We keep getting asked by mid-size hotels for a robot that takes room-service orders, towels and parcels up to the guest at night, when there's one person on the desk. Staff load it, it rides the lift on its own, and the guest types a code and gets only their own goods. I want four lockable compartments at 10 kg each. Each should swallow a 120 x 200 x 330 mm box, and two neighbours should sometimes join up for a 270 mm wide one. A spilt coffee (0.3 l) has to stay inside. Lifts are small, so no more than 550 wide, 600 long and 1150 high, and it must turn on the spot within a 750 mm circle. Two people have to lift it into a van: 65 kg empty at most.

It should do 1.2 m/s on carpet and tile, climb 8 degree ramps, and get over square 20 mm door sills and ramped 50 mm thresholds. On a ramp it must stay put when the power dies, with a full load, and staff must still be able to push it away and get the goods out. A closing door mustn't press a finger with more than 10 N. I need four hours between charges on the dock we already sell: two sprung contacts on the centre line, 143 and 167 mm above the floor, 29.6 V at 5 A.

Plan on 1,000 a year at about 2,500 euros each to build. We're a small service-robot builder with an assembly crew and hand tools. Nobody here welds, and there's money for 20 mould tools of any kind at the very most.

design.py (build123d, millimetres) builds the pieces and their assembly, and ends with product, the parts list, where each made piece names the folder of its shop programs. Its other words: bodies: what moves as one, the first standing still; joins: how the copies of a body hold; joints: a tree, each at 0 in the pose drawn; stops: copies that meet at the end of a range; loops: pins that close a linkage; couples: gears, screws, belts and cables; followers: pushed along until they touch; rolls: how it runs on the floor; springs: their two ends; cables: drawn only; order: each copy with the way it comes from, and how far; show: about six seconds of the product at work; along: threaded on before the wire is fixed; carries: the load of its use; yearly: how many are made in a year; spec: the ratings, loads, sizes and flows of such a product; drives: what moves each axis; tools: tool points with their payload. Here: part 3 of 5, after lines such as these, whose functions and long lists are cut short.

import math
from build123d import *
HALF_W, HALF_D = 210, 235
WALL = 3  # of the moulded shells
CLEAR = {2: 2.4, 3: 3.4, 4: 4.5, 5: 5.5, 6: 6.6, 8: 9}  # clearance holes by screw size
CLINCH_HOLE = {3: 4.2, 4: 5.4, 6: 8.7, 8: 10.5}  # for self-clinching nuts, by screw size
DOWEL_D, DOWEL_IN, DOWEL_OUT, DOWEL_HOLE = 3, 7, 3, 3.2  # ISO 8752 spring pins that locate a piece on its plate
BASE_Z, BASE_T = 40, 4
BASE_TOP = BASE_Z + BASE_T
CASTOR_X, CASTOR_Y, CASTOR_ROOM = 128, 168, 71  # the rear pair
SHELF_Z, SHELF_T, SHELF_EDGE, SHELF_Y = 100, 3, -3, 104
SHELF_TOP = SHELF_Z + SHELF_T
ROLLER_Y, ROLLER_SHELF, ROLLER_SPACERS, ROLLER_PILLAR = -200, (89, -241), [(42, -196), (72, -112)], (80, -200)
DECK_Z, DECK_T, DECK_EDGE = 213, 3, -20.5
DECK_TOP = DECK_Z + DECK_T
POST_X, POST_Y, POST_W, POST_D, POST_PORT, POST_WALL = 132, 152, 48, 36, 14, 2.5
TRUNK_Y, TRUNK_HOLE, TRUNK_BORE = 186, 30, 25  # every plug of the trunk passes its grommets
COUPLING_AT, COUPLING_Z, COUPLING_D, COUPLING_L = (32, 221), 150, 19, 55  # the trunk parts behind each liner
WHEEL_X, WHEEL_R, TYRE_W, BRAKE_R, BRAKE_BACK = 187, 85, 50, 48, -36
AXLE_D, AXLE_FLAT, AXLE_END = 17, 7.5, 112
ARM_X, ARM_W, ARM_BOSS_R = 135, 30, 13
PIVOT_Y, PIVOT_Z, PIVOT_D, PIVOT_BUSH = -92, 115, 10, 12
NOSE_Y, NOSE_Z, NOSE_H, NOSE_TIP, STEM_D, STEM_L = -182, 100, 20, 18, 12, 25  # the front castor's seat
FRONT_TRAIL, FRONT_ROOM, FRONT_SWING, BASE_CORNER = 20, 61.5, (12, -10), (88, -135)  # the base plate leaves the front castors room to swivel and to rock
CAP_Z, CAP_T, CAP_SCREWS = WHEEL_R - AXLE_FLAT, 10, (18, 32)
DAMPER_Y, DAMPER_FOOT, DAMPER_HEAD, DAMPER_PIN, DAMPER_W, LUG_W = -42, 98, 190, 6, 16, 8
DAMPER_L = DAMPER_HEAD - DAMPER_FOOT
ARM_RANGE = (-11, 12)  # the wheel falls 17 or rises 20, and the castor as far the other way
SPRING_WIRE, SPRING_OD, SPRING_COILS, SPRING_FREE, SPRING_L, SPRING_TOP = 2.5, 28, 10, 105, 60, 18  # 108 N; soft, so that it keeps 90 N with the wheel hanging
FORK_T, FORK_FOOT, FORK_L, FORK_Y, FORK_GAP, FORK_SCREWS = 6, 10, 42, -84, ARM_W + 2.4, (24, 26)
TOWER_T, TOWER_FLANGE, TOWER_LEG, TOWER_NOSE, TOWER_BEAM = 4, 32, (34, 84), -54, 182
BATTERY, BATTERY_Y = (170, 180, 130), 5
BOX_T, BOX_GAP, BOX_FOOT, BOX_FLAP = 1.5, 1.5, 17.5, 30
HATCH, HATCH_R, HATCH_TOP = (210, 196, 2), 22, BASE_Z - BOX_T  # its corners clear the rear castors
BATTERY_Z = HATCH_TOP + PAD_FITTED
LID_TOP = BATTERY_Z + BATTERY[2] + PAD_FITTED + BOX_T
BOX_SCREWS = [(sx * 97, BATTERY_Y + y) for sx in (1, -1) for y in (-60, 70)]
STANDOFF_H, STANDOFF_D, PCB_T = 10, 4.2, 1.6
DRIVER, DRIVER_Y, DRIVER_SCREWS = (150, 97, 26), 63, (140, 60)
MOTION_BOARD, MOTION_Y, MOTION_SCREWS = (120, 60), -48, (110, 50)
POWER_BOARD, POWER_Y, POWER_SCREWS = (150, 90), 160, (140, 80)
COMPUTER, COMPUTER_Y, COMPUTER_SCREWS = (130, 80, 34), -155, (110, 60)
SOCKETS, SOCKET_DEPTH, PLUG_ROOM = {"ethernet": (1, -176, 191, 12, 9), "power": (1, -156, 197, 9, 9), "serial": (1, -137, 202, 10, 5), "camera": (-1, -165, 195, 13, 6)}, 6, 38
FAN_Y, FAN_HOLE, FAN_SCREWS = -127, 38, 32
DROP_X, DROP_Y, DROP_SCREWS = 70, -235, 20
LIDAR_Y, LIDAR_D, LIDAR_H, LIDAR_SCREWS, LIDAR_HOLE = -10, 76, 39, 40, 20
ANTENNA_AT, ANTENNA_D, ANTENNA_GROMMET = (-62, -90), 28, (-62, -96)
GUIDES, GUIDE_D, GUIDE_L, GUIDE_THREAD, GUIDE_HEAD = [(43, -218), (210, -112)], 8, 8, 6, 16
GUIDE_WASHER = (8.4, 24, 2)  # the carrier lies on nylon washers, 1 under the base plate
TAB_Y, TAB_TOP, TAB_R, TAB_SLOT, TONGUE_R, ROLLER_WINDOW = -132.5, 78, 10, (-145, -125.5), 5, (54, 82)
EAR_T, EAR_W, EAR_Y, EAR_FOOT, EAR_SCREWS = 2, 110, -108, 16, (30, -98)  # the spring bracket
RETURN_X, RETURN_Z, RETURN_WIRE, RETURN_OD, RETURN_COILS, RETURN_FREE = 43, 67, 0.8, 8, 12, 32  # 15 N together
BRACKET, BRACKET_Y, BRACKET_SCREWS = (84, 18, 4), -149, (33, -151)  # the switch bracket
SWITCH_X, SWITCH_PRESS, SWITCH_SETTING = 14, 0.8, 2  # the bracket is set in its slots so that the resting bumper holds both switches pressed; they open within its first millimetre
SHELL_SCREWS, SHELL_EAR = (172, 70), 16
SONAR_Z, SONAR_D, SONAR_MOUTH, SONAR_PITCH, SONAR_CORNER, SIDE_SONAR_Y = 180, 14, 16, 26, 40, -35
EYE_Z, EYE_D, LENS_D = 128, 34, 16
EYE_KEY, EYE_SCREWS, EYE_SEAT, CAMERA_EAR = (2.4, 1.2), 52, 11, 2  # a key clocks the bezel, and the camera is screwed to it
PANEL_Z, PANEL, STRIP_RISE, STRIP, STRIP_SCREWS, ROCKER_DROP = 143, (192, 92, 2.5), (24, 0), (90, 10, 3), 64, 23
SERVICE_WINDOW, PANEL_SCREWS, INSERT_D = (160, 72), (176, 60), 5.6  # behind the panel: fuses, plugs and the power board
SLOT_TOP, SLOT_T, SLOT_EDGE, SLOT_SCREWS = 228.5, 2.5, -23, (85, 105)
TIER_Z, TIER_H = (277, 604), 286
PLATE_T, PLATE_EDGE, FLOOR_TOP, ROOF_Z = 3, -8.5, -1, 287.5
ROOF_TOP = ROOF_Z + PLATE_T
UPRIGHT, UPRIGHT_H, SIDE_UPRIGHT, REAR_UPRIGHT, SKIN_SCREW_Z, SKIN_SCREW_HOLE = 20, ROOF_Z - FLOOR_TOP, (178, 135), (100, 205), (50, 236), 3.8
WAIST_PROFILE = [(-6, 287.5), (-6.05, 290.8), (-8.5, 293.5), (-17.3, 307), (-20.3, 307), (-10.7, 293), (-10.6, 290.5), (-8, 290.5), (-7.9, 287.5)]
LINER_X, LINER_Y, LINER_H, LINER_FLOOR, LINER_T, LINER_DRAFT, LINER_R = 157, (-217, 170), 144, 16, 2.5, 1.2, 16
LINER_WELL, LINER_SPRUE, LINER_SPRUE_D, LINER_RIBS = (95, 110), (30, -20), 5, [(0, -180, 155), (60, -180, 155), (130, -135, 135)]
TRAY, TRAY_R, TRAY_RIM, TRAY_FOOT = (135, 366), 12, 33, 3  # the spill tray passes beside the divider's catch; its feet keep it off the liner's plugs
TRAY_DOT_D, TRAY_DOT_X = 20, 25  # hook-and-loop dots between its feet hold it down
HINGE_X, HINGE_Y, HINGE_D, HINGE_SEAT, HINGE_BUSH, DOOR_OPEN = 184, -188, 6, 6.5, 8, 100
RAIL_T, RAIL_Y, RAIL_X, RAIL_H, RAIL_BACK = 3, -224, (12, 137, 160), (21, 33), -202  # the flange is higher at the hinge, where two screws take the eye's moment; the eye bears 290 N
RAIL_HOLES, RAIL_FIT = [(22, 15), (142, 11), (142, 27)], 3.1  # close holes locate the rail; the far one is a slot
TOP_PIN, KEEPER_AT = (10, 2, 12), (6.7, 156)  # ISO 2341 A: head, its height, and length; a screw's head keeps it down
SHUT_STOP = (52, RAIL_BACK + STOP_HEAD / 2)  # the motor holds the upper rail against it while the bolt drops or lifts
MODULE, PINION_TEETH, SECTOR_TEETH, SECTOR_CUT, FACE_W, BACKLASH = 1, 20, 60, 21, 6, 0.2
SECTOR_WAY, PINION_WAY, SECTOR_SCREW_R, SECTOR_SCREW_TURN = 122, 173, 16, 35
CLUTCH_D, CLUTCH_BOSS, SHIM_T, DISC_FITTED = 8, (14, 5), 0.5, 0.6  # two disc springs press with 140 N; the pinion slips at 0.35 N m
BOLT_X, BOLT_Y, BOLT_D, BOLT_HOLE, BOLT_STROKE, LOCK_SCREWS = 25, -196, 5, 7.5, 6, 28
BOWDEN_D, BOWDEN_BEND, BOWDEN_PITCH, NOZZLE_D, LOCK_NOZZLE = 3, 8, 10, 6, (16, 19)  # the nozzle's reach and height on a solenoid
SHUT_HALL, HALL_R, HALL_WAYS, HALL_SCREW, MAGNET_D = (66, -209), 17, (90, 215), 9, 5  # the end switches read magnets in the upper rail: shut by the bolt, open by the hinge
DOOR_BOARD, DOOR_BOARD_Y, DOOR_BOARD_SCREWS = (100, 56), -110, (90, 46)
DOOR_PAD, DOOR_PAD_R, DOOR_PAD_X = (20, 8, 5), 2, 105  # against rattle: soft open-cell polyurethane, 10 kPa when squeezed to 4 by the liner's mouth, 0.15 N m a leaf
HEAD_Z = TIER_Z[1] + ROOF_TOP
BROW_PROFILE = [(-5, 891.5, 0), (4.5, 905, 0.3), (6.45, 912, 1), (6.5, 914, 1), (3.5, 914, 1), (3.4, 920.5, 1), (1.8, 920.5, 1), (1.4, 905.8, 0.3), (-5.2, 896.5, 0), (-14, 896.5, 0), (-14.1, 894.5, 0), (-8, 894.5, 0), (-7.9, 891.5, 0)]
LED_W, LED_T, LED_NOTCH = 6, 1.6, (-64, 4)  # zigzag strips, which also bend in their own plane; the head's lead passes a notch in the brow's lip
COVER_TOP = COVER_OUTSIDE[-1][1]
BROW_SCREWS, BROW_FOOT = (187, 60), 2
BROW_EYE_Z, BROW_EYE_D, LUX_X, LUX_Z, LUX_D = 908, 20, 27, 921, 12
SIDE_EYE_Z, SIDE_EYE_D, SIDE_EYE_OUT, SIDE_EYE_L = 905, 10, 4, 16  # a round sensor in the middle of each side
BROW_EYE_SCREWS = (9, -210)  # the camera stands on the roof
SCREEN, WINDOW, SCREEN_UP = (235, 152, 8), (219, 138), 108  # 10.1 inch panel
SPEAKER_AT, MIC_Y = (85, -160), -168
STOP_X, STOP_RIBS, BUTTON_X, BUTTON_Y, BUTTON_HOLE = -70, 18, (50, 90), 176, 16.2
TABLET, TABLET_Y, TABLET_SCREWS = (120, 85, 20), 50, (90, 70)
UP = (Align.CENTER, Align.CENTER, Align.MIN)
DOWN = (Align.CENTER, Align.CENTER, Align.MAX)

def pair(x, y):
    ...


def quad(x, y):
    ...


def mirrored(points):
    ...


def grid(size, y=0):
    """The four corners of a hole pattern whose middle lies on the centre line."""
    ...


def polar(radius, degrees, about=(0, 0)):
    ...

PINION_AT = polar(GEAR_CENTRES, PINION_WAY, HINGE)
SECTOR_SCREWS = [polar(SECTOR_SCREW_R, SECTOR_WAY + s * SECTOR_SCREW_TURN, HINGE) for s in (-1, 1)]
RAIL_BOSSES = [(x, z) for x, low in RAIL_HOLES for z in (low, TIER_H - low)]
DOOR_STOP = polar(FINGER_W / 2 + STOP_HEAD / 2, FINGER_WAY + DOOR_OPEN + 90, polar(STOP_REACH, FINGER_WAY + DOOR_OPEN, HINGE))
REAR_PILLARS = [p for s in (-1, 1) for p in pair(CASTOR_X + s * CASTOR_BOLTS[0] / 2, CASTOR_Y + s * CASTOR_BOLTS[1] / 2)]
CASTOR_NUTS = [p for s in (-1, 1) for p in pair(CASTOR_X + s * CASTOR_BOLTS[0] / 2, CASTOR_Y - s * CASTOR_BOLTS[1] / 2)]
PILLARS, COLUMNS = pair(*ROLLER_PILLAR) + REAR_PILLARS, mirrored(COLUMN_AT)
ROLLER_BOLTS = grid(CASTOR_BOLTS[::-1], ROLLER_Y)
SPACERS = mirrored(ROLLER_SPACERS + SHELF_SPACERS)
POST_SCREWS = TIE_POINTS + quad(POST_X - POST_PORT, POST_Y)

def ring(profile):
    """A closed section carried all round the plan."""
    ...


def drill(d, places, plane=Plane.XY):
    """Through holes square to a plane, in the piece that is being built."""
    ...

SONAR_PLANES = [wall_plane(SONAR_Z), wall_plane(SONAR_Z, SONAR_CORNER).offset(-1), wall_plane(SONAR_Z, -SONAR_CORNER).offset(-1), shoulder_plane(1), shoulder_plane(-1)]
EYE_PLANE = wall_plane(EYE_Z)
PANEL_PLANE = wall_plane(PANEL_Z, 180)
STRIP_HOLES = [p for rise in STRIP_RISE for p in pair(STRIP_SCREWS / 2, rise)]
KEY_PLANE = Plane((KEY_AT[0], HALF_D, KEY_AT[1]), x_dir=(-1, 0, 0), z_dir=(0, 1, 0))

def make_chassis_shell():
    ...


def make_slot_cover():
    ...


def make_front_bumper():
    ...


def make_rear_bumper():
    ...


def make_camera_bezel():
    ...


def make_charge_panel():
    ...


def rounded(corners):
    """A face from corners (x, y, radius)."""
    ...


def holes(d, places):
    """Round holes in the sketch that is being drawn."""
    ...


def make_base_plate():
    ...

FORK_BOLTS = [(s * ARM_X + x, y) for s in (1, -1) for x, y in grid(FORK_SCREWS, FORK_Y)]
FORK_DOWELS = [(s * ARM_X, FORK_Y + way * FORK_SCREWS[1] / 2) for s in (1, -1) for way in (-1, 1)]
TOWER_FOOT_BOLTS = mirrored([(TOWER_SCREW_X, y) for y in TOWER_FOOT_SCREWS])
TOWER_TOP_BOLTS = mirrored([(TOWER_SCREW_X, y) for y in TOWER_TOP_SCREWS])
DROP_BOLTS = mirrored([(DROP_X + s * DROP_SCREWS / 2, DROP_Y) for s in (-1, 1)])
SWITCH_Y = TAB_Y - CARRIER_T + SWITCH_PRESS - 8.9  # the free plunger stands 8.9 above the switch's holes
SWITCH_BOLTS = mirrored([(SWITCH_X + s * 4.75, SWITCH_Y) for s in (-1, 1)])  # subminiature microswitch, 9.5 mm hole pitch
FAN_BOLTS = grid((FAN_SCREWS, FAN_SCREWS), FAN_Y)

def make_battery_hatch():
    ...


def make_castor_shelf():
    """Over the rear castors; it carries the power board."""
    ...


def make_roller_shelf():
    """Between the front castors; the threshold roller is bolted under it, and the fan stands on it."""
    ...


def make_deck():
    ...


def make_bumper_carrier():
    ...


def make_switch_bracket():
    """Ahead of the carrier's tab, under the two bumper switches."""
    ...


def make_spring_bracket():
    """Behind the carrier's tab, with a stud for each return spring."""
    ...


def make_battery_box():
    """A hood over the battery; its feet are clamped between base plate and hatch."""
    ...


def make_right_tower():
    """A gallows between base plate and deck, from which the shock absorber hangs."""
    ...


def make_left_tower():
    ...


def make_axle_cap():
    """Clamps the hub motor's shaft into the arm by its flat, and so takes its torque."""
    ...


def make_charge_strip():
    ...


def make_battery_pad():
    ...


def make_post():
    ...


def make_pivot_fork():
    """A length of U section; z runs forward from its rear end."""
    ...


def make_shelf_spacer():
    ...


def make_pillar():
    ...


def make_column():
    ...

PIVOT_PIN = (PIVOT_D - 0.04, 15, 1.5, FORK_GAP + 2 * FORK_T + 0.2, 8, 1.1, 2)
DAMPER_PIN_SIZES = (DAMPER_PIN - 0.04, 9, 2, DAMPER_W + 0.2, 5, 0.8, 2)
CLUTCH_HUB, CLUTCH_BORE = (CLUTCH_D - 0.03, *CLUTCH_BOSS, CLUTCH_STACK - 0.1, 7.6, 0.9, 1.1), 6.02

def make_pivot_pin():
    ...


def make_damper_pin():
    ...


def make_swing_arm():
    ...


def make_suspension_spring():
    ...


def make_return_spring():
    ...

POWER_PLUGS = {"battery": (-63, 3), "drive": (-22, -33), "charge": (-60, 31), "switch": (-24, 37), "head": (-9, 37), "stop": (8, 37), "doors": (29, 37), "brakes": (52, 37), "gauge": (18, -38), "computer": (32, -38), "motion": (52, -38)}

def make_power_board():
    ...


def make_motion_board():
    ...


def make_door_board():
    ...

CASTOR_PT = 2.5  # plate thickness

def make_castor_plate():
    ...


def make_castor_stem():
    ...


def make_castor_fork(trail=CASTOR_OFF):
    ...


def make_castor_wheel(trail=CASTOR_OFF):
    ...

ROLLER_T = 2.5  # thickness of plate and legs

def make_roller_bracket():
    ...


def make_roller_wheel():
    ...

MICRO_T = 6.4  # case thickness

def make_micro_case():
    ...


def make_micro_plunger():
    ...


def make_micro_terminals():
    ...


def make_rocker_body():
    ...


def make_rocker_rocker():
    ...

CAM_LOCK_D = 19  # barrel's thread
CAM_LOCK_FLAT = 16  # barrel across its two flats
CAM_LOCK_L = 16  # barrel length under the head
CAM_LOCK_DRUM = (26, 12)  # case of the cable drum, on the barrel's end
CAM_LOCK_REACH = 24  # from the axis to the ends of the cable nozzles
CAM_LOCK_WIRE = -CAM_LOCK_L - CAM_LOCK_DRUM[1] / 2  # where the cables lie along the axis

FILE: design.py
def make_cam_lock_drum():
    """Clips over the barrel's flats; the plug turns the sprung drum inside it, which winds up both wires."""
    (d, deep), collar = CAM_LOCK_DRUM, 4
    with BuildPart() as case:
        with Locations((0, 0, collar - CAM_LOCK_L)):
            Cylinder(d / 2, deep + collar, align=DOWN)
        with BuildSketch(Plane.XY.offset(-CAM_LOCK_L)):
            Circle(CAM_LOCK_D / 2 + 0.05)
            Rectangle(d, CAM_LOCK_FLAT + 0.1, mode=Mode.INTERSECT)
        extrude(amount=collar, mode=Mode.SUBTRACT)
        with Locations(*[Plane((x, 0, CAM_LOCK_WIRE), z_dir=(0, 1, 0)) for x, _ in pair(BOWDEN_PITCH / 2, 0)]):
            Cylinder(NOZZLE_D / 2, CAM_LOCK_REACH, align=UP)
    return case.part


COOLER_S = 40  # side of the square frame
COOLER_T = 10  # depth of the frame
COOLER_P = 32  # pitch of the four screw holes
COOLER_HOLE = 3.5  # screw hole
COOLER_FL = 5  # thickness of each of the two flanges
COOLER_BORE = 37.4  # air duct's inner diameter
COOLER_HUB = 21  # rotor hub's diameter
COOLER_BLADES = 7  # blades
COOLER_ARMS = 3  # struts that hold the motor
COOLER_ARM = 2  # depth of the struts
COOLER_WIRE = 1.2  # lead's outer diameter


def make_cooler_frame():
    with BuildPart() as frame:
        with BuildSketch(Plane.XY, Plane.XY.offset(COOLER_T - COOLER_FL)):
            RectangleRounded(COOLER_S, COOLER_S, (COOLER_S - COOLER_P) * 0.42)
        extrude(amount=COOLER_FL)
        with Locations((0, 0, COOLER_T / 2)):
            Cylinder(COOLER_S / 2 - 0.2, COOLER_T)
            Cylinder(COOLER_BORE / 2, COOLER_T, mode=Mode.SUBTRACT)
        with Locations((0, 0, COOLER_ARM / 2)):
            Cylinder(COOLER_HUB / 2, COOLER_ARM)  # motor's base, with the circuit board inside
        reach = (COOLER_BORE + 1 - COOLER_HUB) / 2 + 1
        for k in range(COOLER_ARMS):
            with Locations(Location((0, 0, 0), (0, 0, 360 / COOLER_ARMS * k - 90)) * Location((COOLER_HUB / 2 - 1 + reach / 2, 0, COOLER_ARM / 2))):
                Box(reach, 2 * COOLER_WIRE + 1.4, COOLER_ARM)
        with Locations(*[(x, y, COOLER_T / 2) for x in (-COOLER_P / 2, COOLER_P / 2) for y in (-COOLER_P / 2, COOLER_P / 2)]):
            Cylinder(COOLER_HOLE / 2, COOLER_T, mode=Mode.SUBTRACT)
        with Locations((0, -COOLER_HUB / 2 + 1 - COOLER_S / 2, COOLER_WIRE / 2)):
            Box(2 * COOLER_WIRE + 0.1, COOLER_S, COOLER_WIRE + 0.1, mode=Mode.SUBTRACT)  # the leads' channel, out through the flange
    return frame.part


def make_cooler_rotor():
    low, high = COOLER_ARM + 0.4, COOLER_T - 0.5
    tall, tip = high - low - 0.8, COOLER_BORE / 2 - 0.012 * COOLER_S - 0.1
    with BuildPart() as blade:
        for r, lean in ((COOLER_HUB / 2 - 0.6, 48), (tip + 2, 28)):
            c, s = math.cos(math.radians(lean)), math.sin(math.radians(lean))
            half = tall / s / 2 * 0.94
            with BuildSketch(Plane((r, 0, (low + high) / 2), (0, c, s), (1, 0, 0))):
                with BuildLine():
                    ThreePointArc((-half, 0), (0, half * 0.14 + 0.5 + COOLER_S / 150), (half, 0))
                    ThreePointArc((half, 0), (0, half * 0.14), (-half, 0))
                make_face()
        loft()
        with Locations((0, 0, (low + high) / 2)):
            Cylinder(tip, high - low, mode=Mode.INTERSECT)
    with BuildPart() as rotor:
        with Locations((0, 0, (low + high) / 2)):
            Cylinder(COOLER_HUB / 2, high - low)
        fillet(rotor.edges().group_by(Axis.Z)[-1], COOLER_HUB * 0.04)
        for k in range(COOLER_BLADES):
            add(blade.part.rotate(Axis.Z, 360 / COOLER_BLADES * k))
    return rotor.part


LOUD_D = 40  # outside diameter
LOUD_H = 5.5  # depth over all
LOUD_RIM = 2.6  # width of the gasket on the rim
LOUD_RIM_H = 0.7  # gasket thickness
LOUD_TRAY = 3  # basket depth, rim to floor
LOUD_FLOOR = 32.6  # diameter of the basket's floor
LOUD_CUP = 17  # magnet cup diameter
LOUD_VENT = 3.5  # vents in the floor


def make_loud_basket():
    a, b, g = LOUD_D / 2 - LOUD_RIM - 0.8, LOUD_FLOOR / 2, -LOUD_RIM_H
    with BuildPart() as basket:
        with BuildSketch(Plane.XZ):  # 0.5 mm sheet, pressed to a tray with a flat rim
            with BuildLine():
                Polyline((0, -LOUD_TRAY), (b, -LOUD_TRAY), (a, g), (LOUD_D / 2, g), (LOUD_D / 2, g - 0.5), (a + 0.5, g - 0.5), (b + 0.4, -LOUD_TRAY - 0.5), (0, -LOUD_TRAY - 0.5), close=True)
            make_face()
        revolve(axis=Axis.Z)
        with PolarLocations((LOUD_CUP + LOUD_FLOOR) / 4, 6):
            Cylinder(LOUD_VENT / 2, 100, mode=Mode.SUBTRACT)
        with Locations((0, 0, -LOUD_H)):
            Cylinder(LOUD_CUP / 2, LOUD_H - LOUD_TRAY, align=(Align.CENTER, Align.CENTER, Align.MIN))  # the magnet in its cup
        fillet(basket.edges().group_by(Axis.Z)[0], 0.5)
    return basket.part


def make_loud_cone():
    a, g, c = LOUD_D / 2 - LOUD_RIM, -LOUD_RIM_H, LOUD_CUP * 0.36
    roll, low = 0.07 * LOUD_D, -LOUD_TRAY + 0.6
    with BuildPart() as cone:
        with BuildSketch(Plane.XZ):  # rim, roll, cone and dome: one curve drawn twice, 0.25 mm apart
            with BuildLine():
                for up in (0, 0.25):
                    Line((a - 0.02, g + up), (a - 0.8, g + up))
                    ThreePointArc((a - 0.8, g + up), (a - 0.8 - roll / 2, g + up + 0.1 * roll), (a - 0.8 - roll, g + up))
                    Line((a - 0.8 - roll, g + up), (c, low + up))
                    ThreePointArc((c, low + up), (c / 2, low + up + 0.19 * c), (0, low + up + 0.25 * c))
                Line((a - 0.02, g), (a - 0.02, g + 0.25))
                Line((0, low + 0.25 * c), (0, low + 0.25 * c + 0.25))
            make_face()
        revolve(axis=Axis.Z)
    return cone.part


def make_loud_gasket():
    with BuildPart() as gasket:
        Cylinder(LOUD_D / 2, LOUD_RIM_H, align=(Align.CENTER, Align.CENTER, Align.MAX))
        Cylinder(LOUD_D / 2 - LOUD_RIM, LOUD_RIM_H, align=(Align.CENTER, Align.CENTER, Align.MAX), mode=Mode.SUBTRACT)
    return gasket.part


def make_loud_terminals():
    wide = (LOUD_FLOOR - LOUD_CUP) / 2 - 0.6
    with BuildPart() as terminals:
        with Locations((0, -(LOUD_FLOOR + LOUD_CUP) / 4, -LOUD_TRAY - 0.5)):
            Box(LOUD_CUP * 0.38, wide, 0.6, align=(Align.CENTER, Align.CENTER, Align.MAX))
        with Locations((-LOUD_CUP * 0.1, -(LOUD_FLOOR + LOUD_CUP) / 4, -LOUD_TRAY - 1.1), (LOUD_CUP * 0.1, -(LOUD_FLOOR + LOUD_CUP) / 4, -LOUD_TRAY - 1.1)):
            Cylinder(min(wide, LOUD_CUP * 0.2) * 0.4, 0.2, align=(Align.CENTER, Align.CENTER, Align.MAX))  # solder
    return terminals.part


# ---------------------------------------------------------------- bought units


def turned(*profile):
    """A body of revolution from its (radius, z) outline."""
    with BuildPart() as body:
        with BuildSketch(Plane.XZ):
            Polygon(*profile, align=None)
        revolve(axis=Axis.Z)
    return body.part


def blind(d, depth, places, z=0.0, align=UP):
    """Tapped blind holes in the piece that is being built."""
    with Locations(*[(x, y, z) for x, y in places]):
        Cylinder(d / 2, depth, align=align, mode=Mode.SUBTRACT)


def make_hub_stator():
    """The hub motor's fixed part: hollow shaft with a flat, 27-tooth core and encoder board; z points outboard."""
    inner = AXLE_END - WHEEL_X
    shaft = turned((4, inner), (AXLE_D / 2 - 0.5, inner), (AXLE_D / 2, inner + 0.5), (AXLE_D / 2, -12), (10.5, -12), (10.5, -4), (28, -4), (28, -11), (35, -11), (35, 9), (28, 9), (28, 0), (10.5, 0), (10.5, 4),
                   (24, 4), (24, 5.6), (10.5, 5.6), (10.5, 10), (AXLE_D / 2, 10), (AXLE_D / 2, 19.5), (0, 19.5), (0, -6), (4, -6))
    with BuildPart() as stator:
        add(shaft)
        with Locations((AXLE_FLAT + 2, 0, inner)):
            Box(4, AXLE_D, ARM_X + ARM_W / 2 - AXLE_END, align=UP, mode=Mode.SUBTRACT)
        with BuildSketch(Plane.XY.offset(-11)):
            with PolarLocations(44, 27):
                Rectangle(19, 4.5)
            with PolarLocations(54, 27):
                Rectangle(2, 10)
        extrude(amount=20)
    return stator.part


def make_hub_winding():
    with BuildPart() as winding:
        with Locations((0, 0, -1)):
            with PolarLocations(45.5, 27):
                Box(14, 8.6, 28)
                Box(14, 4.5, 20, mode=Mode.SUBTRACT)
    return winding.part


def make_hub_drum():
    return turned((0, 21), (15, 21), (15, 20), (17.5, 20), (17.5, 10), (22, 10), (24, 19), (59, 17), (59, -18), (66, -18), (66, 20), (60, 22), (26, 24.5), (0, 24.5))


def make_hub_magnets():
    with BuildPart() as magnets:
        with BuildSketch(Plane.XY.offset(-12)):
            Circle(59)
            Circle(55.8, mode=Mode.SUBTRACT)
            with PolarLocations(56, 30):
                Rectangle(4, 1.2, mode=Mode.SUBTRACT)
        extrude(amount=22)
    return magnets.part


def make_hub_cover():
    disc = turned((8.7, -24.5), (BRAKE_R + 2, -24.5), (66, -21), (66, -18), (24, -18), (22, -12), (17.5, -12), (17.5, -22), (15, -22), (15, -22.5), (8.7, -22.5))
    with BuildPart() as cover:
        add(disc)
        with Locations((0, 0, -23.5)):
            with PolarLocations(62, 6):
                Cylinder(3, 3, align=UP)
    return cover.part


def make_hub_brake():
    """Magnet, coil and springs of the holding brake, fixed on the shaft."""
    return turned((AXLE_D / 2, BRAKE_BACK), (BRAKE_R - 2, BRAKE_BACK), (BRAKE_R, BRAKE_BACK + 2), (BRAKE_R, -27.5), (AXLE_D / 2, -27.5))


def make_hub_brake_plate():
    """Drawn pulled off; without current the springs press its lining onto the motor's cover."""
    return turned((12, -27.5), (BRAKE_R, -27.5), (BRAKE_R, -24.7), (32, -24.7), (32, -25.5), (12, -25.5))


def make_hub_bearing():  # 6003
    return turned((8.5, 0), (10.5, 0), (10.5, 0.4), (15, 0.4), (15, 0), (17.5, 0), (17.5, 10), (15, 10), (15, 9.6), (10.5, 9.6), (10.5, 10), (8.5, 10))


def make_hub_tyre():
    half = TYRE_W / 2
    section = rounded([(66, -half + 5, 0), (70, -half, 2), (WHEEL_R, -half, 9), (WHEEL_R, half, 9), (70, half, 2), (66, half - 5, 0)])
    with BuildPart() as tyre:
        with BuildSketch(Plane.XZ):
            add(section)
            with Locations((WHEEL_R, -8), (WHEEL_R, 8)):
                Rectangle(4, 2.5, mode=Mode.SUBTRACT)
        revolve(axis=Axis.Z)
    return tyre.part


def damper_length(turn):
    y, z = DAMPER_Y - PIVOT_Y, DAMPER_FOOT - PIVOT_Z
    return math.dist(polar(math.hypot(y, z), math.degrees(math.atan2(z, y)) + turn, (PIVOT_Y, PIVOT_Z)), (DAMPER_Y, DAMPER_HEAD))


DAMPER_OUT, DAMPER_IN = (abs(damper_length(turn) - DAMPER_L) for turn in ARM_RANGE)
PISTON, SEAT_R, COLLAR_T = (-42, -36), SPRING_OD / 2 + 1, 3


def clevis(z, way, slot, depth):
    """A forked end for a damper pin at z; it opens towards way."""
    with BuildPart() as fork:
        with BuildSketch(Plane.YZ):
            with Locations((0, z)):
                Circle(7)
            with Locations((0, z - way * 6)):
                Rectangle(14, 12)
            holes(DAMPER_PIN + 0.05, [(0, z)])
        extrude(amount=DAMPER_W / 2, both=True)
        with Locations((0, 0, z + way * (10 - depth))):
            Box(slot, 20, 20, mode=Mode.SUBTRACT)
    return fork.part


def make_damper_body():
    top, bottom = PISTON[1] + DAMPER_IN, PISTON[0] - DAMPER_OUT
    tube = turned((0, -12), (11, -12), (11, -30), (10, -31), (10, -62), (3.05, -62), (3.05, bottom), (7, bottom), (7, top), (0, top))
    with BuildPart() as body:
        add(tube)
        add(clevis(0, 1, TOWER_T + 0.4, 10))
    return body.part


def make_preload_collar():  # M22 x 1
    with BuildPart() as collar:
        with BuildSketch(Plane.XY.offset(-SPRING_TOP)):
            Circle(SEAT_R)
            holes(22, [(0, 0)])
            with PolarLocations(SEAT_R, 6):
                Circle(1.8, mode=Mode.SUBTRACT)
        extrude(amount=COLLAR_T)
    return collar.part


def make_damper_rod():
    seat, spigot = -SPRING_TOP - SPRING_L, SPRING_OD / 2 - SPRING_WIRE - 0.3
    rod = turned((0, PISTON[1]), (6.95, PISTON[1]), (6.95, PISTON[0]), (3, PISTON[0]), (3, seat + 2), (spigot, seat + 2), (spigot, seat), (SEAT_R, seat), (SEAT_R, seat - 2.5), (0, seat - 2.5))
    with BuildPart() as body:
        add(rod)
        add(clevis(-DAMPER_L, -1, LUG_W + 0.4, 11))
    return body.part


BATTERY_PLUG = (POWER_PLUGS["battery"][0], BATTERY_Y + BATTERY[1] / 2, BATTERY_Z + 95)


def make_battery():
    with BuildPart() as battery:
        Box(*BATTERY, align=UP)
        fillet(battery.edges(), 4)
        for name, size in (("battery", (16, 4, 8.5)), ("gauge", (10, 4, 6))):  # XT60 socket and data socket, sunk flush
            with Locations((POWER_PLUGS[name][0], BATTERY[1] / 2, BATTERY_PLUG[2] - BATTERY_Z)):
                Box(*size, mode=Mode.SUBTRACT)
    return battery.part


def make_motor_driver():
    with BuildPart() as driver:
        Box(*DRIVER[:2], 3, align=UP)
        Box(DRIVER[0] - 22, *DRIVER[1:], align=UP)
        with Locations((0, 0, DRIVER[2])):
            with GridLocations(8, 1, 13, 1):
                Box(4, DRIVER[1] - 20, 6, mode=Mode.SUBTRACT)
        drill(CLEAR[3], grid(DRIVER_SCREWS))
    return driver.part


def boxed_computer(size, screws):
    """A finned case that stands on z = 0, with four M3 holes there."""
    with BuildPart() as case:
        Box(*size, align=UP)
        fillet(case.edges().filter_by(Axis.Z), 4)
        with Locations((0, 0, size[2])):
            with GridLocations(8, 1, 13, 1):
                Box(4.5, size[1] - 10, 8, mode=Mode.SUBTRACT)
        blind(3, 6, grid(screws))
    return case.part


def make_navigation_computer():
    case = boxed_computer(COMPUTER, COMPUTER_SCREWS)
    with BuildPart() as computer:
        add(case)
        for side, y, z, wide, high in SOCKETS.values():  # it hangs turned over
            with Locations((side * COMPUTER[0] / 2, COMPUTER_Y - y, DECK_Z - z)):
                Box(2 * SOCKET_DEPTH, wide, high, mode=Mode.SUBTRACT)
    return computer.part


def make_screen_computer():
    return boxed_computer(TABLET, TABLET_SCREWS)


def make_lidar():
    r = LIDAR_D / 2
    body = turned((0, 0), (r, 0), (r, 19), (r - 2, 21), (r - 4, 21), (r - 6, LIDAR_H - 3), (r - 9, LIDAR_H), (0, LIDAR_H))
    with BuildPart() as lidar:
        add(body)
        blind(3, 6, grid((LIDAR_SCREWS, LIDAR_SCREWS)))
    return lidar.part


def make_antenna():
    return turned((0, 0), (ANTENNA_D / 2, 0), (ANTENNA_D / 2, 8), (ANTENNA_D / 2 - 2, 10), (0, 10))


SONAR_BACK = 12


def make_sonar():
    """Sender and receiver on one housing, in rubber sleeves whose lips snap into the ports' countersinks; z = 0 is the shell's outer face."""
    r = SONAR_D / 2
    sleeve = turned((0, 0), (r, 0), (r, 4), (r + 0.5, 4.5), (r - 0.3, 4.9), (r - 1.5, 4.9), (r - 1.5, 3.4), (0, 3.4))
    with BuildPart() as sonar:
        with BuildSketch(Plane.XY.offset(-SONAR_BACK)):
            SlotOverall(SONAR_PITCH + SONAR_D + 3, SONAR_D + 3)
        extrude(amount=SONAR_BACK - 5)
        with Locations(*[(x, 0, -5) for x, _ in pair(SONAR_PITCH / 2, 0)]):
            add(sleeve)
    return sonar.part


CAMERA_BACK = 25


def make_depth_camera():
    with BuildPart() as camera:
        with Locations((0, 0, -CAMERA_BACK)):
            Box(44, 26, CAMERA_BACK - EYE_SEAT, align=UP)
        fillet(camera.edges().filter_by(Axis.Z), 3)
        with BuildSketch(Plane.XY.offset(-EYE_SEAT)):  # ears
            SlotCenterToCenter(EYE_SCREWS, 8)
            holes(RAIL_FIT, pair(EYE_SCREWS / 2, 0))
        extrude(amount=-CAMERA_EAR)
        with Locations((0, 0, -EYE_SEAT)):
            Cylinder(LENS_D / 2 - 0.15, 6, align=UP)
        blind(LENS_D - 5, 0.8, [(0, 0)], -5, DOWN)
    return camera.part


BROW_EYE = Plane((0, -HALF_D - 6, BROW_EYE_Z), x_dir=(1, 0, 0), z_dir=(0, -1, 0))


def make_brow_camera():
    r, sole, screw = BROW_EYE_D / 2 - 0.3, HEAD_Z - BROW_EYE_Z, BROW_EYE.origin.Y - BROW_EYE_SCREWS[1]
    barrel = turned((0, -1.5), (r - 5, -1.5), (r - 2, 0), (r - 0.5, 0), (r, -0.5), (r, -16), (0, -16))
    with BuildPart() as camera:
        add(barrel)
        with Locations((0, 0, -16)):
            Box(26, 18, 8, align=DOWN)
        with Locations((0, sole, -21)):  # its foot
            Box(26, -sole, 3, align=(Align.CENTER, Align.MIN, Align.MAX))
            Box(26, CAMERA_EAR, 15, align=(Align.CENTER, Align.MIN, Align.MAX))
        drill(CLEAR[3], pair(BROW_EYE_SCREWS[0], screw), Plane.XZ)
    return camera.part


def make_light_sensor():
    r = LUX_D / 2 - 0.05
    return turned((0, 0), (r - 0.4, 0), (r, -0.4), (r, -6), (r + 1.5, -6), (r + 1.5, -14), (0, -14))


def make_side_sensor():
    r = SIDE_EYE_D / 2 - 0.05
    return turned((0, -1), (r - 2, -1), (r - 1.2, 0), (r - 0.4, 0), (r, -0.4), (r, -SIDE_EYE_L), (0, -SIDE_EYE_L))


def make_drop_sensor():
    with BuildPart() as sensor:
        with BuildSketch():
            SlotOverall(DROP_SCREWS + 7, 8)
        extrude(amount=2)
        Box(12, 12, 9, align=UP)
        drill(CLEAR[3], pair(DROP_SCREWS / 2, 0))
    return sensor.part


def make_lock_body():
    """A Bowden cable in the nozzle lifts the bolt by a lever inside, which stands clear of it at rest."""
    can = turned((BOLT_D / 2 + 0.05, 0), (9, 0), (9, 24), (0, 24), (0, 14 + BOLT_STROKE), (4.05, 14 + BOLT_STROKE), (4.05, 4), (BOLT_D / 2 + 0.05, 4))
    with BuildPart() as lock:
        with BuildSketch():
            SlotOverall(LOCK_SCREWS + 8, 12)
            holes(CLEAR[3], pair(LOCK_SCREWS / 2, 0))
            holes(10, [(0, 0)])
        extrude(amount=2)
        add(can)
        with Locations(Plane((0, BOLT_D, LOCK_NOZZLE[1]), z_dir=(0, 1, 0))):
            Cylinder(NOZZLE_D / 2, LOCK_NOZZLE[0] - BOLT_D, align=UP)
    return lock.part


def make_lock_bolt():
    r = BOLT_D / 2
    return turned((0, -8.5), (r - 1, -8.5), (r, -7.5), (r, 4), (4, 4), (4, 14), (0, 14))


def make_end_switch():
    with BuildPart() as switch:
        with Locations((HALL_SCREW / 2 + 0.5, 0)):
            Box(HALL_SCREW + 7, 6.5, 3, align=UP)
        drill(CLEAR[3], [(HALL_SCREW, 0)])
    return switch.part


def make_waist_strip():
    """Stuck under the upper tier's trim, just inside the light band."""
    edge, z = WAIST_PROFILE[4][0] - 0.4, WAIST_PROFILE[4][1]
    return ring([(edge, z - LED_T), (edge, z), (edge - LED_W, z), (edge - LED_W, z - LED_T)])


def make_head_strip():
    """Stuck round the brow's lip, facing the light ring."""
    (foot, z0, _), (crest, z1, _) = BROW_PROFILE[4:6]
    low, high = ((foot + (crest - foot) * up / (z1 - z0), z0 + up, 1) for up in (0.3, 0.3 + LED_W))
    return ring([(low[0] + LED_T, *low[1:]), (high[0] + LED_T, *high[1:]), high, low])


def make_touchscreen():
    with BuildPart() as screen:
        with BuildSketch():
            RectangleRounded(*SCREEN[:2], 4)
        extrude(amount=-SCREEN[2])
    return screen.part


def make_microphone_array():
    return turned((0, -1.5), (19, -1.5), (19, 0), (24, 0), (24, -3.6), (8, -3.6), (8, -6), (0, -6))


def make_snap_bush():
    r, bore = TRUNK_HOLE / 2, TRUNK_BORE / 2
    return turned((bore, 1.4), (bore + 0.2, 1.6), (r + 1.5, 1.6), (r + 1.5, 0), (r - 0.05, 0), (r - 0.05, -3.2), (r + 0.35, -3.2), (r - 0.6, -6.5), (r - 1.4, -6.5), (r - 1.4, -1), (bore, 0))


def make_trunk_socket():
    r = COUPLING_D / 2
    return turned((0, 10), (8, 10), (8, 0), (r, 0), (r, COUPLING_L - 12), (r - 2, COUPLING_L - 8), (r - 2, COUPLING_L), (0, COUPLING_L))


def make_trunk_plug():
    r = COUPLING_D / 2
    return turned((0, -COUPLING_L), (r - 2, -COUPLING_L), (r - 2, 8 - COUPLING_L), (r - 0.5, 12 - COUPLING_L), (r - 0.5, -14), (r, -14), (r, 0), (7.95, 0), (7.95, 9.5), (0, 9.5))


def make_tray_dot():
    """Hook and loop, drawn closed as one piece; the two halves part by hand."""
    return turned((0, 0), (TRAY_DOT_D / 2, 0), (TRAY_DOT_D / 2, TRAY_FOOT), (0, TRAY_FOOT))


def cover_plug(d, draft):  # its gripping ribs are left out
    r, taper = d / 2 + 0.02, 6 * math.tan(math.radians(draft))
    return turned((0, 1), (r + 1, 1), (r + 2, 0), (r, 0), (r - taper, -6), (r - 1.2, -6), (r - 1.2, 0), (0, 0))


# ---------------------------------------------------------------- standard parts

BUTTON_HEADS = {4: (7.6, 2.2, 2.5), 6: (10.5, 3.3, 4), 8: (14, 4.4, 5)}  # ISO 7380: diameter, height, key
PAN_HEADS = {2: (4, 1.6), 3: (5.6, 2.4), 2.9: (5.5, 2.4), 3.5: (6.6, 2.9)}  # ISO 7045 and thread-forming screws


def shank(d, length):
    return [(0, -length), (0.4 * d, -length), (d / 2, 0.1 * d - length), (d / 2, 0)]


def socketed(body, key, top, depth):
    with BuildPart() as screw:
        add(body)
        with BuildSketch(Plane.XY.offset(top)):
            RegularPolygon(key / 2, 6, major_radius=False)
        extrude(amount=-depth, mode=Mode.SUBTRACT)
    return screw.part


def button_screw(d, length):
    head, high, key = BUTTON_HEADS[d]
    return socketed(turned(*shank(d, length), (head / 2, 0), (head / 2, 0.15 * high), (0.43 * head, 0.55 * high), (0.62 * key, high), (0, high)), key, high, 0.6 * high)


def cap_screw(d, length):  # ISO 4762
    head, key = {5: (8.5, 4), 6: (10, 5)}[d]
    return socketed(turned(*shank(d, length), (head / 2, 0), (head / 2, 0.9 * d), (head / 2 - 0.1 * d, d), (0, d)), key, d, d / 2)


def pan_screw(d, length):
    head, high = PAN_HEADS[d]
    point = shank(d, length) if d % 1 == 0 else [(0, -length), (0.1 * d, -length), (d / 2, 0.8 * d - length), (d / 2, 0)]
    body = turned(*point, (head / 2, 0), (head / 2, 0.5 * high), (0.3 * head, high), (0, high))
    with BuildPart() as screw:
        add(body)
        with Locations((0, 0, high)):
            for turn in (0, 90):
                Box(0.55 * head, 0.13 * head, high, rotation=(0, 0, turn), mode=Mode.SUBTRACT)
    return screw.part


def sunk_screw(length):  # ISO 10642 M3
    return socketed(turned(*shank(3, length)[:-1], (1.5, -1.86), (3.36, 0), (0, 0)), 2, 0, 1.2)


def shoulder_screw(d, length, shoulder, seat, head):
    """With a low head; z = 0 is the shoulder's end."""
    return socketed(turned(*shank(d, length), (shoulder / 2, 0), (shoulder / 2, seat), (head / 2, seat), (head / 2, seat + d / 2), (0, seat + d / 2)), d - 2, seat + d / 2, 2)


def clinch_nut(d):
    (body, high), seat = {3: (6.3, 1.5), 4: (7.9, 2), 6: (11, 4), 8: (12.7, 5.5)}[d], CLINCH_HOLE[d] / 2
    return turned((d / 2, -0.9), (seat, -0.9), (seat, 0), (body / 2, 0), (body / 2, high), (d / 2, high))


def make_spring_stud():  # self-clinching, M4 x 30
    return turned((0, 0), (2, 0), (2, 29.5), (1.55, 30), (0, 30))


def make_panel_insert():  # M4; its barbs, which melt into the wall, are left out
    return turned((2, 2), (4, 2), (4, 0), (INSERT_D / 2, 0), (INSERT_D / 2, 0.2 - WALL), (2, 0.2 - WALL))


def make_set_screw():  # ISO 4026 M3 x 4
    return socketed(turned((0, -4), (1.15, -4), (1.5, -3.65), (1.5, 0), (0, 0)), 1.5, 0, 1.5)


def make_shim():  # DIN 988 8 x 14
    return turned((CLUTCH_D / 2, 0), (7, 0), (7, SHIM_T), (CLUTCH_D / 2, SHIM_T))


def make_disc_spring():  # DIN 2093 C 16 x 8.2 x 0.4, 0.9 high when free, drawn as fitted
    return turned((8, 0), (8, 0.4), (4.1, DISC_FITTED), (4.1, DISC_FITTED - 0.4))


def make_circlip():  # DIN 471 8 x 0.8
    with BuildPart() as clip:
        with BuildSketch():
            with Locations((0, 0.3)):
                Circle(5)
            with Locations((0, -4.8)):
                RectangleRounded(6.6, 4, 0.8)
                Rectangle(1.8, 6, mode=Mode.SUBTRACT)
            holes(CLUTCH_HUB[4], [(0, 0)])
            holes(1.2, pair(2.1, -5.4))
        extrude(amount=0.8)
    return clip.part


def make_spring_pin():  # ISO 8752, drawn as fitted; z = 0 is the face from which it stands out
    r, end = DOWEL_D / 2, 0.6
    tube = turned((r - 0.6, -DOWEL_IN), (r - 0.3, -DOWEL_IN), (r, end - DOWEL_IN), (r, DOWEL_OUT - end), (r - 0.3, DOWEL_OUT), (r - 0.6, DOWEL_OUT))
    with BuildPart() as pin:
        add(tube)
        with Locations((r, 0)):
            Box(DOWEL_D, 0.36, 4 * DOWEL_IN, mode=Mode.SUBTRACT)
    return pin.part


def sleeve(bore, outside, length):
    return turned((bore / 2, 0), (outside / 2, 0), (outside / 2, length), (bore / 2, length))


LEAD_D, LEAD_X, LEAD_Y, LEAD_DROP = 5.6, 92.5, -45, -72  # a hub motor's lead, its clip under the deck, and where it hangs down
CLIP_FOOT = 1.5
LEAD_OFF = LEAD_D / 2 + CLIP_FOOT


def cable_clip(d, mouth, length):
    with BuildPart() as clip:
        with BuildSketch():
            Circle(d / 2 + 1)
            with Locations((0.6 - d / 2 - CLIP_FOOT, 0)):
                Rectangle(1.2, d + 6)
            holes(d, [(0, 0)])
            with Locations((d / 2, 0)):
                Rectangle(d, mouth, mode=Mode.SUBTRACT)
        extrude(amount=length)
    return clip.part


def hexagon(across, high, bore=0.0, below=None):
    with BuildPart() as body:
        with BuildSketch():
            RegularPolygon(across / 2, 6, major_radius=False)
        extrude(amount=high)
        if bore:
            drill(bore, [(0, 0)])
        if below:
            add(below)
    return body.part


def make_castor_bolt():  # ISO 4017 M8 x 16
    return hexagon(13, 5.3, below=turned(*shank(8, 16), (0, 0)))


def make_strip_nut():  # ISO 4032 M3
    return hexagon(5.5, 2.4, 3)


def make_standoff():
    return turned((1.5, 0), (STANDOFF_D / 2, 0), (STANDOFF_D / 2, STANDOFF_H), (1.5, STANDOFF_H))


def make_hinge_pin():  # self-clinching; the flush head and the undercut that bury themselves in the plate are left out
    r = HINGE_D / 2 - 0.02
    return turned((0, 0), (HINGE_SEAT / 2, 0), (HINGE_SEAT / 2, PLATE_T), (r, PLATE_T), (r, 9.4), (r - 0.6, 10), (0, 10))


def make_top_pin():  # ISO 2341 A
    r, (head, high, length) = HINGE_D / 2 - 0.02, TOP_PIN
    return turned((0, -length), (r - 1, -length), (r, 2 - length), (r, 0), (head / 2, 0), (head / 2, high), (0, high))


def make_magnet():
    return turned((0, 0), (MAGNET_D / 2, 0), (MAGNET_D / 2, RAIL_T), (0, RAIL_T))

def flanged_bush(bore, outside, length, flange):
    r = bore / 2 + 0.02
    return turned((r, 1), (flange / 2, 1), (flange / 2, 0), (outside / 2, 0), (outside / 2, 1.5 - length), (outside / 2 - 0.3, 1 - length), (r, 1 - length))


def e_clip(groove, outside, t):  # DIN 6799
    with BuildPart() as clip:
        with BuildSketch():
            Circle(outside / 2)
            holes(groove, [(0, 0)])
            with Locations((outside / 2, 0)):
                Rectangle(outside, 0.84 * groove, mode=Mode.SUBTRACT)
        extrude(amount=t)
    return clip.part


# ---------------------------------------------------------------- places

SIDES = (1, -1)  # right, then left
OVER = Rot(180, 0, 0)


def on(points, z):
    """Upright at each point; a screw goes in from above."""
    return [Pos(x, y, z) for x, y in points]


def under(points, z):
    """Upside down at each point; a screw goes in from below."""
    return [place * OVER for place in on(points, z)]


def facing(point, way):
    return Plane(point, z_dir=way).location


def tiers(places):
    return [Pos(0, 0, z) * place for z in TIER_Z for place in places]


def handed(point, z, turn=0):
    """A place on the right, turned about z, and its mirror image on the left."""
    return [Pos(point[0], point[1], z) * Rot(0, 0, turn), Pos(-point[0], point[1], z) * Rot(0, 0, 180 - turn)]


HUBS = [place * Rot(0, 90, 0) for place in handed((WHEEL_X, 0), WHEEL_R)]
DAMPERS = on(pair(ARM_X, DAMPER_Y), DAMPER_HEAD)
PIVOT_FORKS = [Plane((x, y, BASE_TOP), x_dir=(1, 0, 0), z_dir=(0, -1, 0)).location for x, y in pair(ARM_X, FORK_Y + FORK_L / 2)]
FRONT_CASTORS, CASTORS = on(pair(ARM_X, NOSE_Y), NOSE_Z), on(pair(CASTOR_X, CASTOR_Y), SHELF_Z)
FORKS = [place * Rot(0, 0, -90) for place in CASTORS]
COUPLINGS = tiers(on([COUPLING_AT], COUPLING_Z))
ROLLER = Pos(0, ROLLER_Y, SHELF_Z) * Rot(0, 0, 90)
SWITCH_Z = BASE_TOP + BRACKET[2]
SWITCHES = on(pair(SWITCH_X, SWITCH_Y), SWITCH_Z)
FAN = Pos(0, FAN_Y, SHELF_TOP + 10) * Rot(0, 0, 180) * Rot(0, 180, 0)
ROCKER = PANEL_PLANE.location * Pos(0, -ROCKER_DROP, PANEL[2])
STRIP_TOP = PANEL[2] + 1 + STRIP[2]
MOTION_Z, POWER_Z, DOOR_BOARD_Z = DECK_TOP - STANDOFF_H, SHELF_Z + STANDOFF_H, ROOF_Z + STANDOFF_H
TURNED_OVER = Pos(0, 0, TIER_H) * Rot(0, 180, 0)  # a right-hand leaf becomes a left-hand one
DOORS = tiers([Pos(), TURNED_OVER])
GEAR_Z = TIER_H - RAIL_T - FACE_W
CLUTCHES = tiers([place * OVER for place in handed(PINION_AT, GEAR_Z + FACE_W - 1, PINION_WAY - 180)])
MOTORS = tiers([place * OVER for place in handed(PINION_AT, ROOF_TOP)])
LOCKS = tiers(on(pair(BOLT_X, BOLT_Y), ROOF_TOP))
KEY_LOCKS = tiers([KEY_PLANE.location])
SPEAKERS = [place * Rot(0, 0, 180) for place in on(pair(*SPEAKER_AT), COVER_TOP - WALL)]
STOP = Pos(STOP_X, BUTTON_Y, COVER_TOP)
BUTTONS = on([(x, BUTTON_Y) for x in BUTTON_X], COVER_TOP)
PANEL_NUT = Pos(0, 0, 2 - WALL)
SKIN_SCREWS = [facing((x - math.copysign(UPRIGHT / 2, x), y, z), (-x, 0, 0)) for x, y in quad(*SIDE_UPRIGHT) for z in SKIN_SCREW_Z]
SKIN_SCREWS += [facing((x, y - UPRIGHT / 2, z), (0, -1, 0)) for x, y in pair(*REAR_UPRIGHT) for z in SKIN_SCREW_Z]
RAIL_SCREWS = [facing((x, RAIL_Y + RAIL_T, z), (0, 1, 0)) for x, z in RAIL_BOSSES]
LEAF_SCREWS = [(s * x, y) for s in SIDES for x, y in SECTOR_SCREWS]
DOOR_PADS = [Plane((DOOR_PAD_X, RAIL_Y + RAIL_T, z), x_dir=(1, 0, 0), z_dir=(0, 1, 0)).location for _, z in RAIL_BOSSES[:2]]
LINER_PLUG_D = 9 + 2 * LINER_FLOOR * math.tan(math.radians(1))  # a screw well's mouth
PIVOT_PINS = [Plane((s * (ARM_X + FORK_GAP / 2 + FORK_T), PIVOT_Y, PIVOT_Z), x_dir=(0, 0, -1), z_dir=(-s, 0, 0)).location for s in SIDES]
DAMPER_PINS = [Plane((s * (ARM_X - DAMPER_W / 2), DAMPER_Y, z), x_dir=(0, 1, 0), z_dir=(s, 0, 0)).location for z in (DAMPER_FOOT, DAMPER_HEAD) for s in SIDES]

if __name__ == "__main__":
    def copies(piece, places):
        return [place * piece for place in places]

    m3x6, m4x8, m6x12 = pan_screw(3, 6), button_screw(4, 8), button_screw(6, 12)
    assembly = Compound(children=[
        Pos() * make_base_plate(),  # Base plate-1
        Pos() * make_bumper_carrier(),  # Bumper carrier-1
        Pos() * make_front_bumper(),  # Front bumper-1
        Pos() * make_rear_bumper(),  # Rear bumper-1
        *copies(sleeve(*GUIDE_WASHER), on(mirrored(GUIDES), BASE_Z - GUIDE_L)),  # Guide washer
        *copies(shoulder_screw(GUIDE_THREAD, BASE_T, GUIDE_D, GUIDE_L, GUIDE_HEAD), under(mirrored(GUIDES), BASE_Z)),  # Guide screw
        Pos() * make_spring_bracket(),  # Spring bracket-1
        *copies(button_screw(4, 6), on(pair(*EAR_SCREWS), BASE_TOP + EAR_T)),  # Bracket screw
        Pos() * make_switch_bracket(),  # Switch bracket-1
        *copies(m4x8, on(pair(*BRACKET_SCREWS), SWITCH_Z)),  # Setting screw
        *copies(make_micro_case(), SWITCHES),  # Bumper switch
        *copies(make_micro_plunger(), [place * Pos(0, -SWITCH_PRESS) for place in SWITCHES]),  # Bumper switch plunger
        *copies(make_micro_terminals(), SWITCHES),  # Bumper switch terminals
        *copies(pan_screw(2, 10), on(SWITCH_BOLTS, SWITCH_Z + MICRO_T)),  # Switch screw
        *copies(make_return_spring(), [facing((x, TAB_Y, z), (0, 1, 0)) for x, z in pair(RETURN_X, RETURN_Z)]),  # Return spring
        *copies(make_spring_stud(), [facing((x, EAR_Y, z), (0, -1, 0)) for x, z in pair(RETURN_X, RETURN_Z)]),  # Spring stud
        *copies(make_drop_sensor(), on(pair(DROP_X, DROP_Y), BASE_TOP)),  # Drop sensor
        *copies(m3x6, on(DROP_BOLTS, BASE_TOP + 2)),  # Drop sensor screw
        Pos(0, BATTERY_Y, BATTERY_Z) * make_battery(),  # Battery-1
        *copies(make_battery_pad(), under([(0, BATTERY_Y)], LID_TOP - BOX_T) + on([(0, BATTERY_Y)], HATCH_TOP)),  # Battery pad
        Pos() * make_battery_hatch(),  # Battery hatch-1
        Pos() * make_battery_box(),  # Battery box-1
        *copies(m4x8, under(BOX_SCREWS, HATCH_TOP - HATCH[2])),  # Hatch screw
        Pos(0, DRIVER_Y, DECK_Z) * OVER * make_motor_driver(),  # Motor driver-1
        *copies(pan_screw(3, 8), under(grid(DRIVER_SCREWS, DRIVER_Y), DECK_Z - 3)),  # Driver screw
        *copies(clinch_nut(3), on(grid(DRIVER_SCREWS, DRIVER_Y), DECK_TOP)),  # Driver nut
        *copies(cable_clip(LEAD_D, 3, 10), [Plane((x, y, DECK_Z - LEAD_OFF), x_dir=(0, 0, -1), z_dir=(0, 1, 0)).location for x, y in pair(LEAD_X, LEAD_Y)]),  # Cable clip
        Pos(0, MOTION_Y, MOTION_Z) * Rot(0, 180, 0) * make_motion_board(),  # Motion board-1
        Pos(0, POWER_Y, POWER_Z) * make_power_board(),  # Power board-1
        *copies(make_door_board(), tiers([Pos(0, DOOR_BOARD_Y, DOOR_BOARD_Z)])),  # Door board
        *copies(make_standoff(), under(grid(MOTION_SCREWS, MOTION_Y), DECK_TOP) + on(grid(POWER_SCREWS, POWER_Y), SHELF_Z) + tiers(on(grid(DOOR_BOARD_SCREWS, DOOR_BOARD_Y), ROOF_Z))),  # Standoff
        *copies(m3x6, under(grid(MOTION_SCREWS, MOTION_Y), MOTION_Z - PCB_T) + on(grid(POWER_SCREWS, POWER_Y), POWER_Z + PCB_T) + tiers(on(grid(DOOR_BOARD_SCREWS, DOOR_BOARD_Y), DOOR_BOARD_Z + PCB_T))),  # Board screw
        *copies(make_pivot_fork(), PIVOT_FORKS),  # Pivot fork
        *copies(make_spring_pin(), under(FORK_DOWELS, BASE_TOP)),  # Fork pin
        *copies(m6x12, under(FORK_BOLTS, BASE_Z)),  # Fork screw
        *copies(make_swing_arm(), on(pair(ARM_X, 0), 0)),  # Swing arm
        *copies(flanged_bush(PIVOT_D, PIVOT_BUSH, 10, 18), [facing((s * ARM_X + way * ARM_W / 2, PIVOT_Y, PIVOT_Z), (way, 0, 0)) for s in SIDES for way in SIDES]),  # Pivot bush
        *copies(make_pivot_pin(), PIVOT_PINS),  # Pivot pin
        *copies(e_clip(8, 16, 1), [place * Pos(0, 0, PIVOT_PIN[3]) for place in PIVOT_PINS]),  # Pivot clip
        *copies(make_axle_cap(), on(pair(ARM_X, 0), CAP_Z - CAP_T)),  # Axle cap
        *copies(cap_screw(5, 20), under([(s * ARM_X + x, y) for s in SIDES for x, y in grid(CAP_SCREWS)], CAP_Z - CAP_T)),  # Cap screw
        *copies(make_hub_stator(), HUBS),  # Hub stator
        *copies(make_hub_winding(), HUBS),  # Hub winding
        *copies(make_hub_brake(), HUBS),  # Hub brake
        *copies(make_hub_brake_plate(), HUBS),  # Hub brake plate
        *copies(make_hub_bearing(), [hub * Pos(0, 0, z) for hub in HUBS for z in (-22, 10)]),  # Hub bearing
        *copies(make_hub_drum(), HUBS),  # Hub drum
        *copies(make_hub_magnets(), HUBS),  # Hub magnets
        *copies(make_hub_cover(), HUBS),  # Hub cover
        *copies(make_hub_tyre(), HUBS),  # Tyre
        *copies(make_castor_stem(), FRONT_CASTORS),  # Front castor stem
        *copies(make_castor_fork(FRONT_TRAIL), FRONT_CASTORS),  # Front castor fork
        *copies(make_castor_wheel(FRONT_TRAIL), FRONT_CASTORS),  # Front castor wheel
        Pos() * make_right_tower(),  # Right tower-1
        Pos() * make_left_tower(),  # Left tower-1
        *copies(m6x12, under(TOWER_FOOT_BOLTS, BASE_Z) + on(TOWER_TOP_BOLTS, DECK_TOP)),  # Tower screw
        *copies(clinch_nut(6), on(TOWER_FOOT_BOLTS, BASE_TOP + TOWER_T) + under(TOWER_TOP_BOLTS, DECK_Z - TOWER_T) + tiers(under(pair(*DOOR_STOP), FLOOR_TOP - PLATE_T) + on(pair(*SHUT_STOP), ROOF_TOP))),  # Clinch nut
        *copies(make_damper_body(), DAMPERS),  # Damper body
        *copies(make_damper_rod(), DAMPERS),  # Damper rod
        *copies(make_preload_collar(), [place * Pos(0, 0, z) for place in DAMPERS for z in (0, COLLAR_T)]),  # Preload collar
        *copies(make_suspension_spring(), [place * Pos(0, 0, -SPRING_TOP - SPRING_L) for place in DAMPERS]),  # Suspension spring
        *copies(make_damper_pin(), DAMPER_PINS),  # Damper pin
        *copies(e_clip(5, 11, 0.7), [place * Pos(0, 0, DAMPER_PIN_SIZES[3]) for place in DAMPER_PINS]),  # Damper clip
        *copies(make_shelf_spacer(), on(SPACERS, BASE_TOP)),  # Shelf spacer
        Pos() * make_roller_shelf(),  # Roller shelf-1
        Pos() * make_castor_shelf(),  # Castor shelf-1
        *copies(clinch_nut(8), on(CASTOR_NUTS + ROLLER_BOLTS, SHELF_TOP)),  # Shelf nut
        *copies(m6x12, on(SPACERS, SHELF_TOP) + under(SPACERS, BASE_Z)),  # Shelf screw
        *copies(make_castor_plate(), CASTORS),  # Castor plate
        *copies(make_castor_fork(), FORKS),  # Castor fork
        *copies(make_castor_wheel(), FORKS),  # Castor wheel
        ROLLER * make_roller_bracket(),  # Roller bracket-1
        ROLLER * make_roller_wheel(),  # Roller wheel-1
        *copies(make_castor_bolt(), under(REAR_PILLARS + CASTOR_NUTS, SHELF_Z - CASTOR_PT) + under(ROLLER_BOLTS, SHELF_Z - ROLLER_T)),  # Castor bolt
        FAN * make_cooler_frame(),  # Fan frame-1
        FAN * make_cooler_rotor(),  # Fan rotor-1
        *copies(pan_screw(3, 14), on(FAN_BOLTS, SHELF_TOP + 10)),  # Fan screw
        *copies(make_pillar(), on(PILLARS, SHELF_TOP)),  # Pillar
        *copies(make_column(), on(COLUMNS, BASE_TOP)),  # Column
        *copies(button_screw(8, 16), under(COLUMNS, BASE_Z) + under(pair(*ROLLER_PILLAR), SHELF_Z)),  # Foot screw
        Pos() * make_deck(),  # Deck-1
        *copies(clinch_nut(4), under(quad(*SHELL_SCREWS) + quad(*SLOT_SCREWS), DECK_Z) + tiers(under(quad(*LINER_WELL), FLOOR_TOP - PLATE_T)) + under(quad(*BROW_SCREWS), HEAD_Z - PLATE_T)),  # Plate nut
        *copies(button_screw(8, 16), on(PILLARS + COLUMNS, DECK_TOP)),  # Deck screw
        *copies(make_post(), on(quad(POST_X, POST_Y), DECK_TOP)),  # Post
        *copies(m6x12, under(POST_SCREWS, DECK_Z) + on(POST_SCREWS, TIER_Z[0] + FLOOR_TOP)),  # Post screw
        Pos(0, LIDAR_Y, DECK_TOP) * make_lidar(),  # Lidar-1
        Pos(0, COMPUTER_Y, DECK_Z) * OVER * make_navigation_computer(),  # Navigation computer-1
        Pos(0, TABLET_Y, HEAD_Z) * make_screen_computer(),  # Screen computer-1
        *copies(pan_screw(3, 8), under(grid((LIDAR_SCREWS, LIDAR_SCREWS), LIDAR_Y), DECK_Z) + on(grid(COMPUTER_SCREWS, COMPUTER_Y), DECK_TOP) + under(grid(TABLET_SCREWS, TABLET_Y), HEAD_Z - PLATE_T)),  # Unit screw
        *copies(make_snap_bush(), on([(0, TRUNK_Y)], DECK_TOP) + tiers(on([(0, TRUNK_Y)], FLOOR_TOP) + on([(0, TRUNK_Y)], ROOF_TOP)) + on([ANTENNA_GROMMET], DECK_TOP)),  # Grommet
        *copies(cable_clip(COUPLING_D, 17.8, 20), [place * Pos(0, 0, 12) * Rot(0, 0, -90) for place in COUPLINGS]),  # Trunk clip
        *copies(make_trunk_socket(), COUPLINGS),  # Trunk socket
        *copies(make_trunk_plug(), COUPLINGS),  # Trunk plug
        Pos() * make_chassis_shell(),  # Chassis shell-1
        *copies(m4x8, on(quad(*SHELL_SCREWS), DECK_TOP + WALL)),  # Shell screw
        *copies(make_sonar(), [plane.location for plane in SONAR_PLANES]),  # Sonar
        EYE_PLANE.location * make_camera_bezel(),  # Camera bezel-1
        EYE_PLANE.location * make_depth_camera(),  # Depth camera-1
        *copies(pan_screw(2.9, 9.5), [EYE_PLANE.location * place for place in under(pair(EYE_SCREWS / 2, 0), -EYE_SEAT - CAMERA_EAR)]),  # Camera screw
        PANEL_PLANE.location * make_charge_panel(),  # Charge panel-1
        *copies(make_panel_insert(), [PANEL_PLANE.location * place for place in under(grid(PANEL_SCREWS), -WALL)]),  # Panel insert
        *copies(m4x8, [PANEL_PLANE.location * place for place in on(grid(PANEL_SCREWS), PANEL[2])]),  # Panel screw
        *copies(make_charge_strip(), [PANEL_PLANE.location * Pos(0, rise, STRIP_TOP - STRIP[2]) for rise in STRIP_RISE]),  # Charge strip
        *copies(sunk_screw(16), [PANEL_PLANE.location * place for place in on(STRIP_HOLES, STRIP_TOP)]),  # Strip screw
        *copies(make_strip_nut(), [PANEL_PLANE.location * place for z in (0, -2.4) for place in under(STRIP_HOLES, z)]),  # Strip nut
        ROCKER * make_rocker_body(),  # Main switch-1
        ROCKER * make_rocker_rocker(),  # Main switch rocker-1
        Pos() * make_slot_cover(),  # Slot cover-1
        *copies(m4x8, on(quad(*SLOT_SCREWS), DECK_TOP + SLOT_T)),  # Slot cover screw
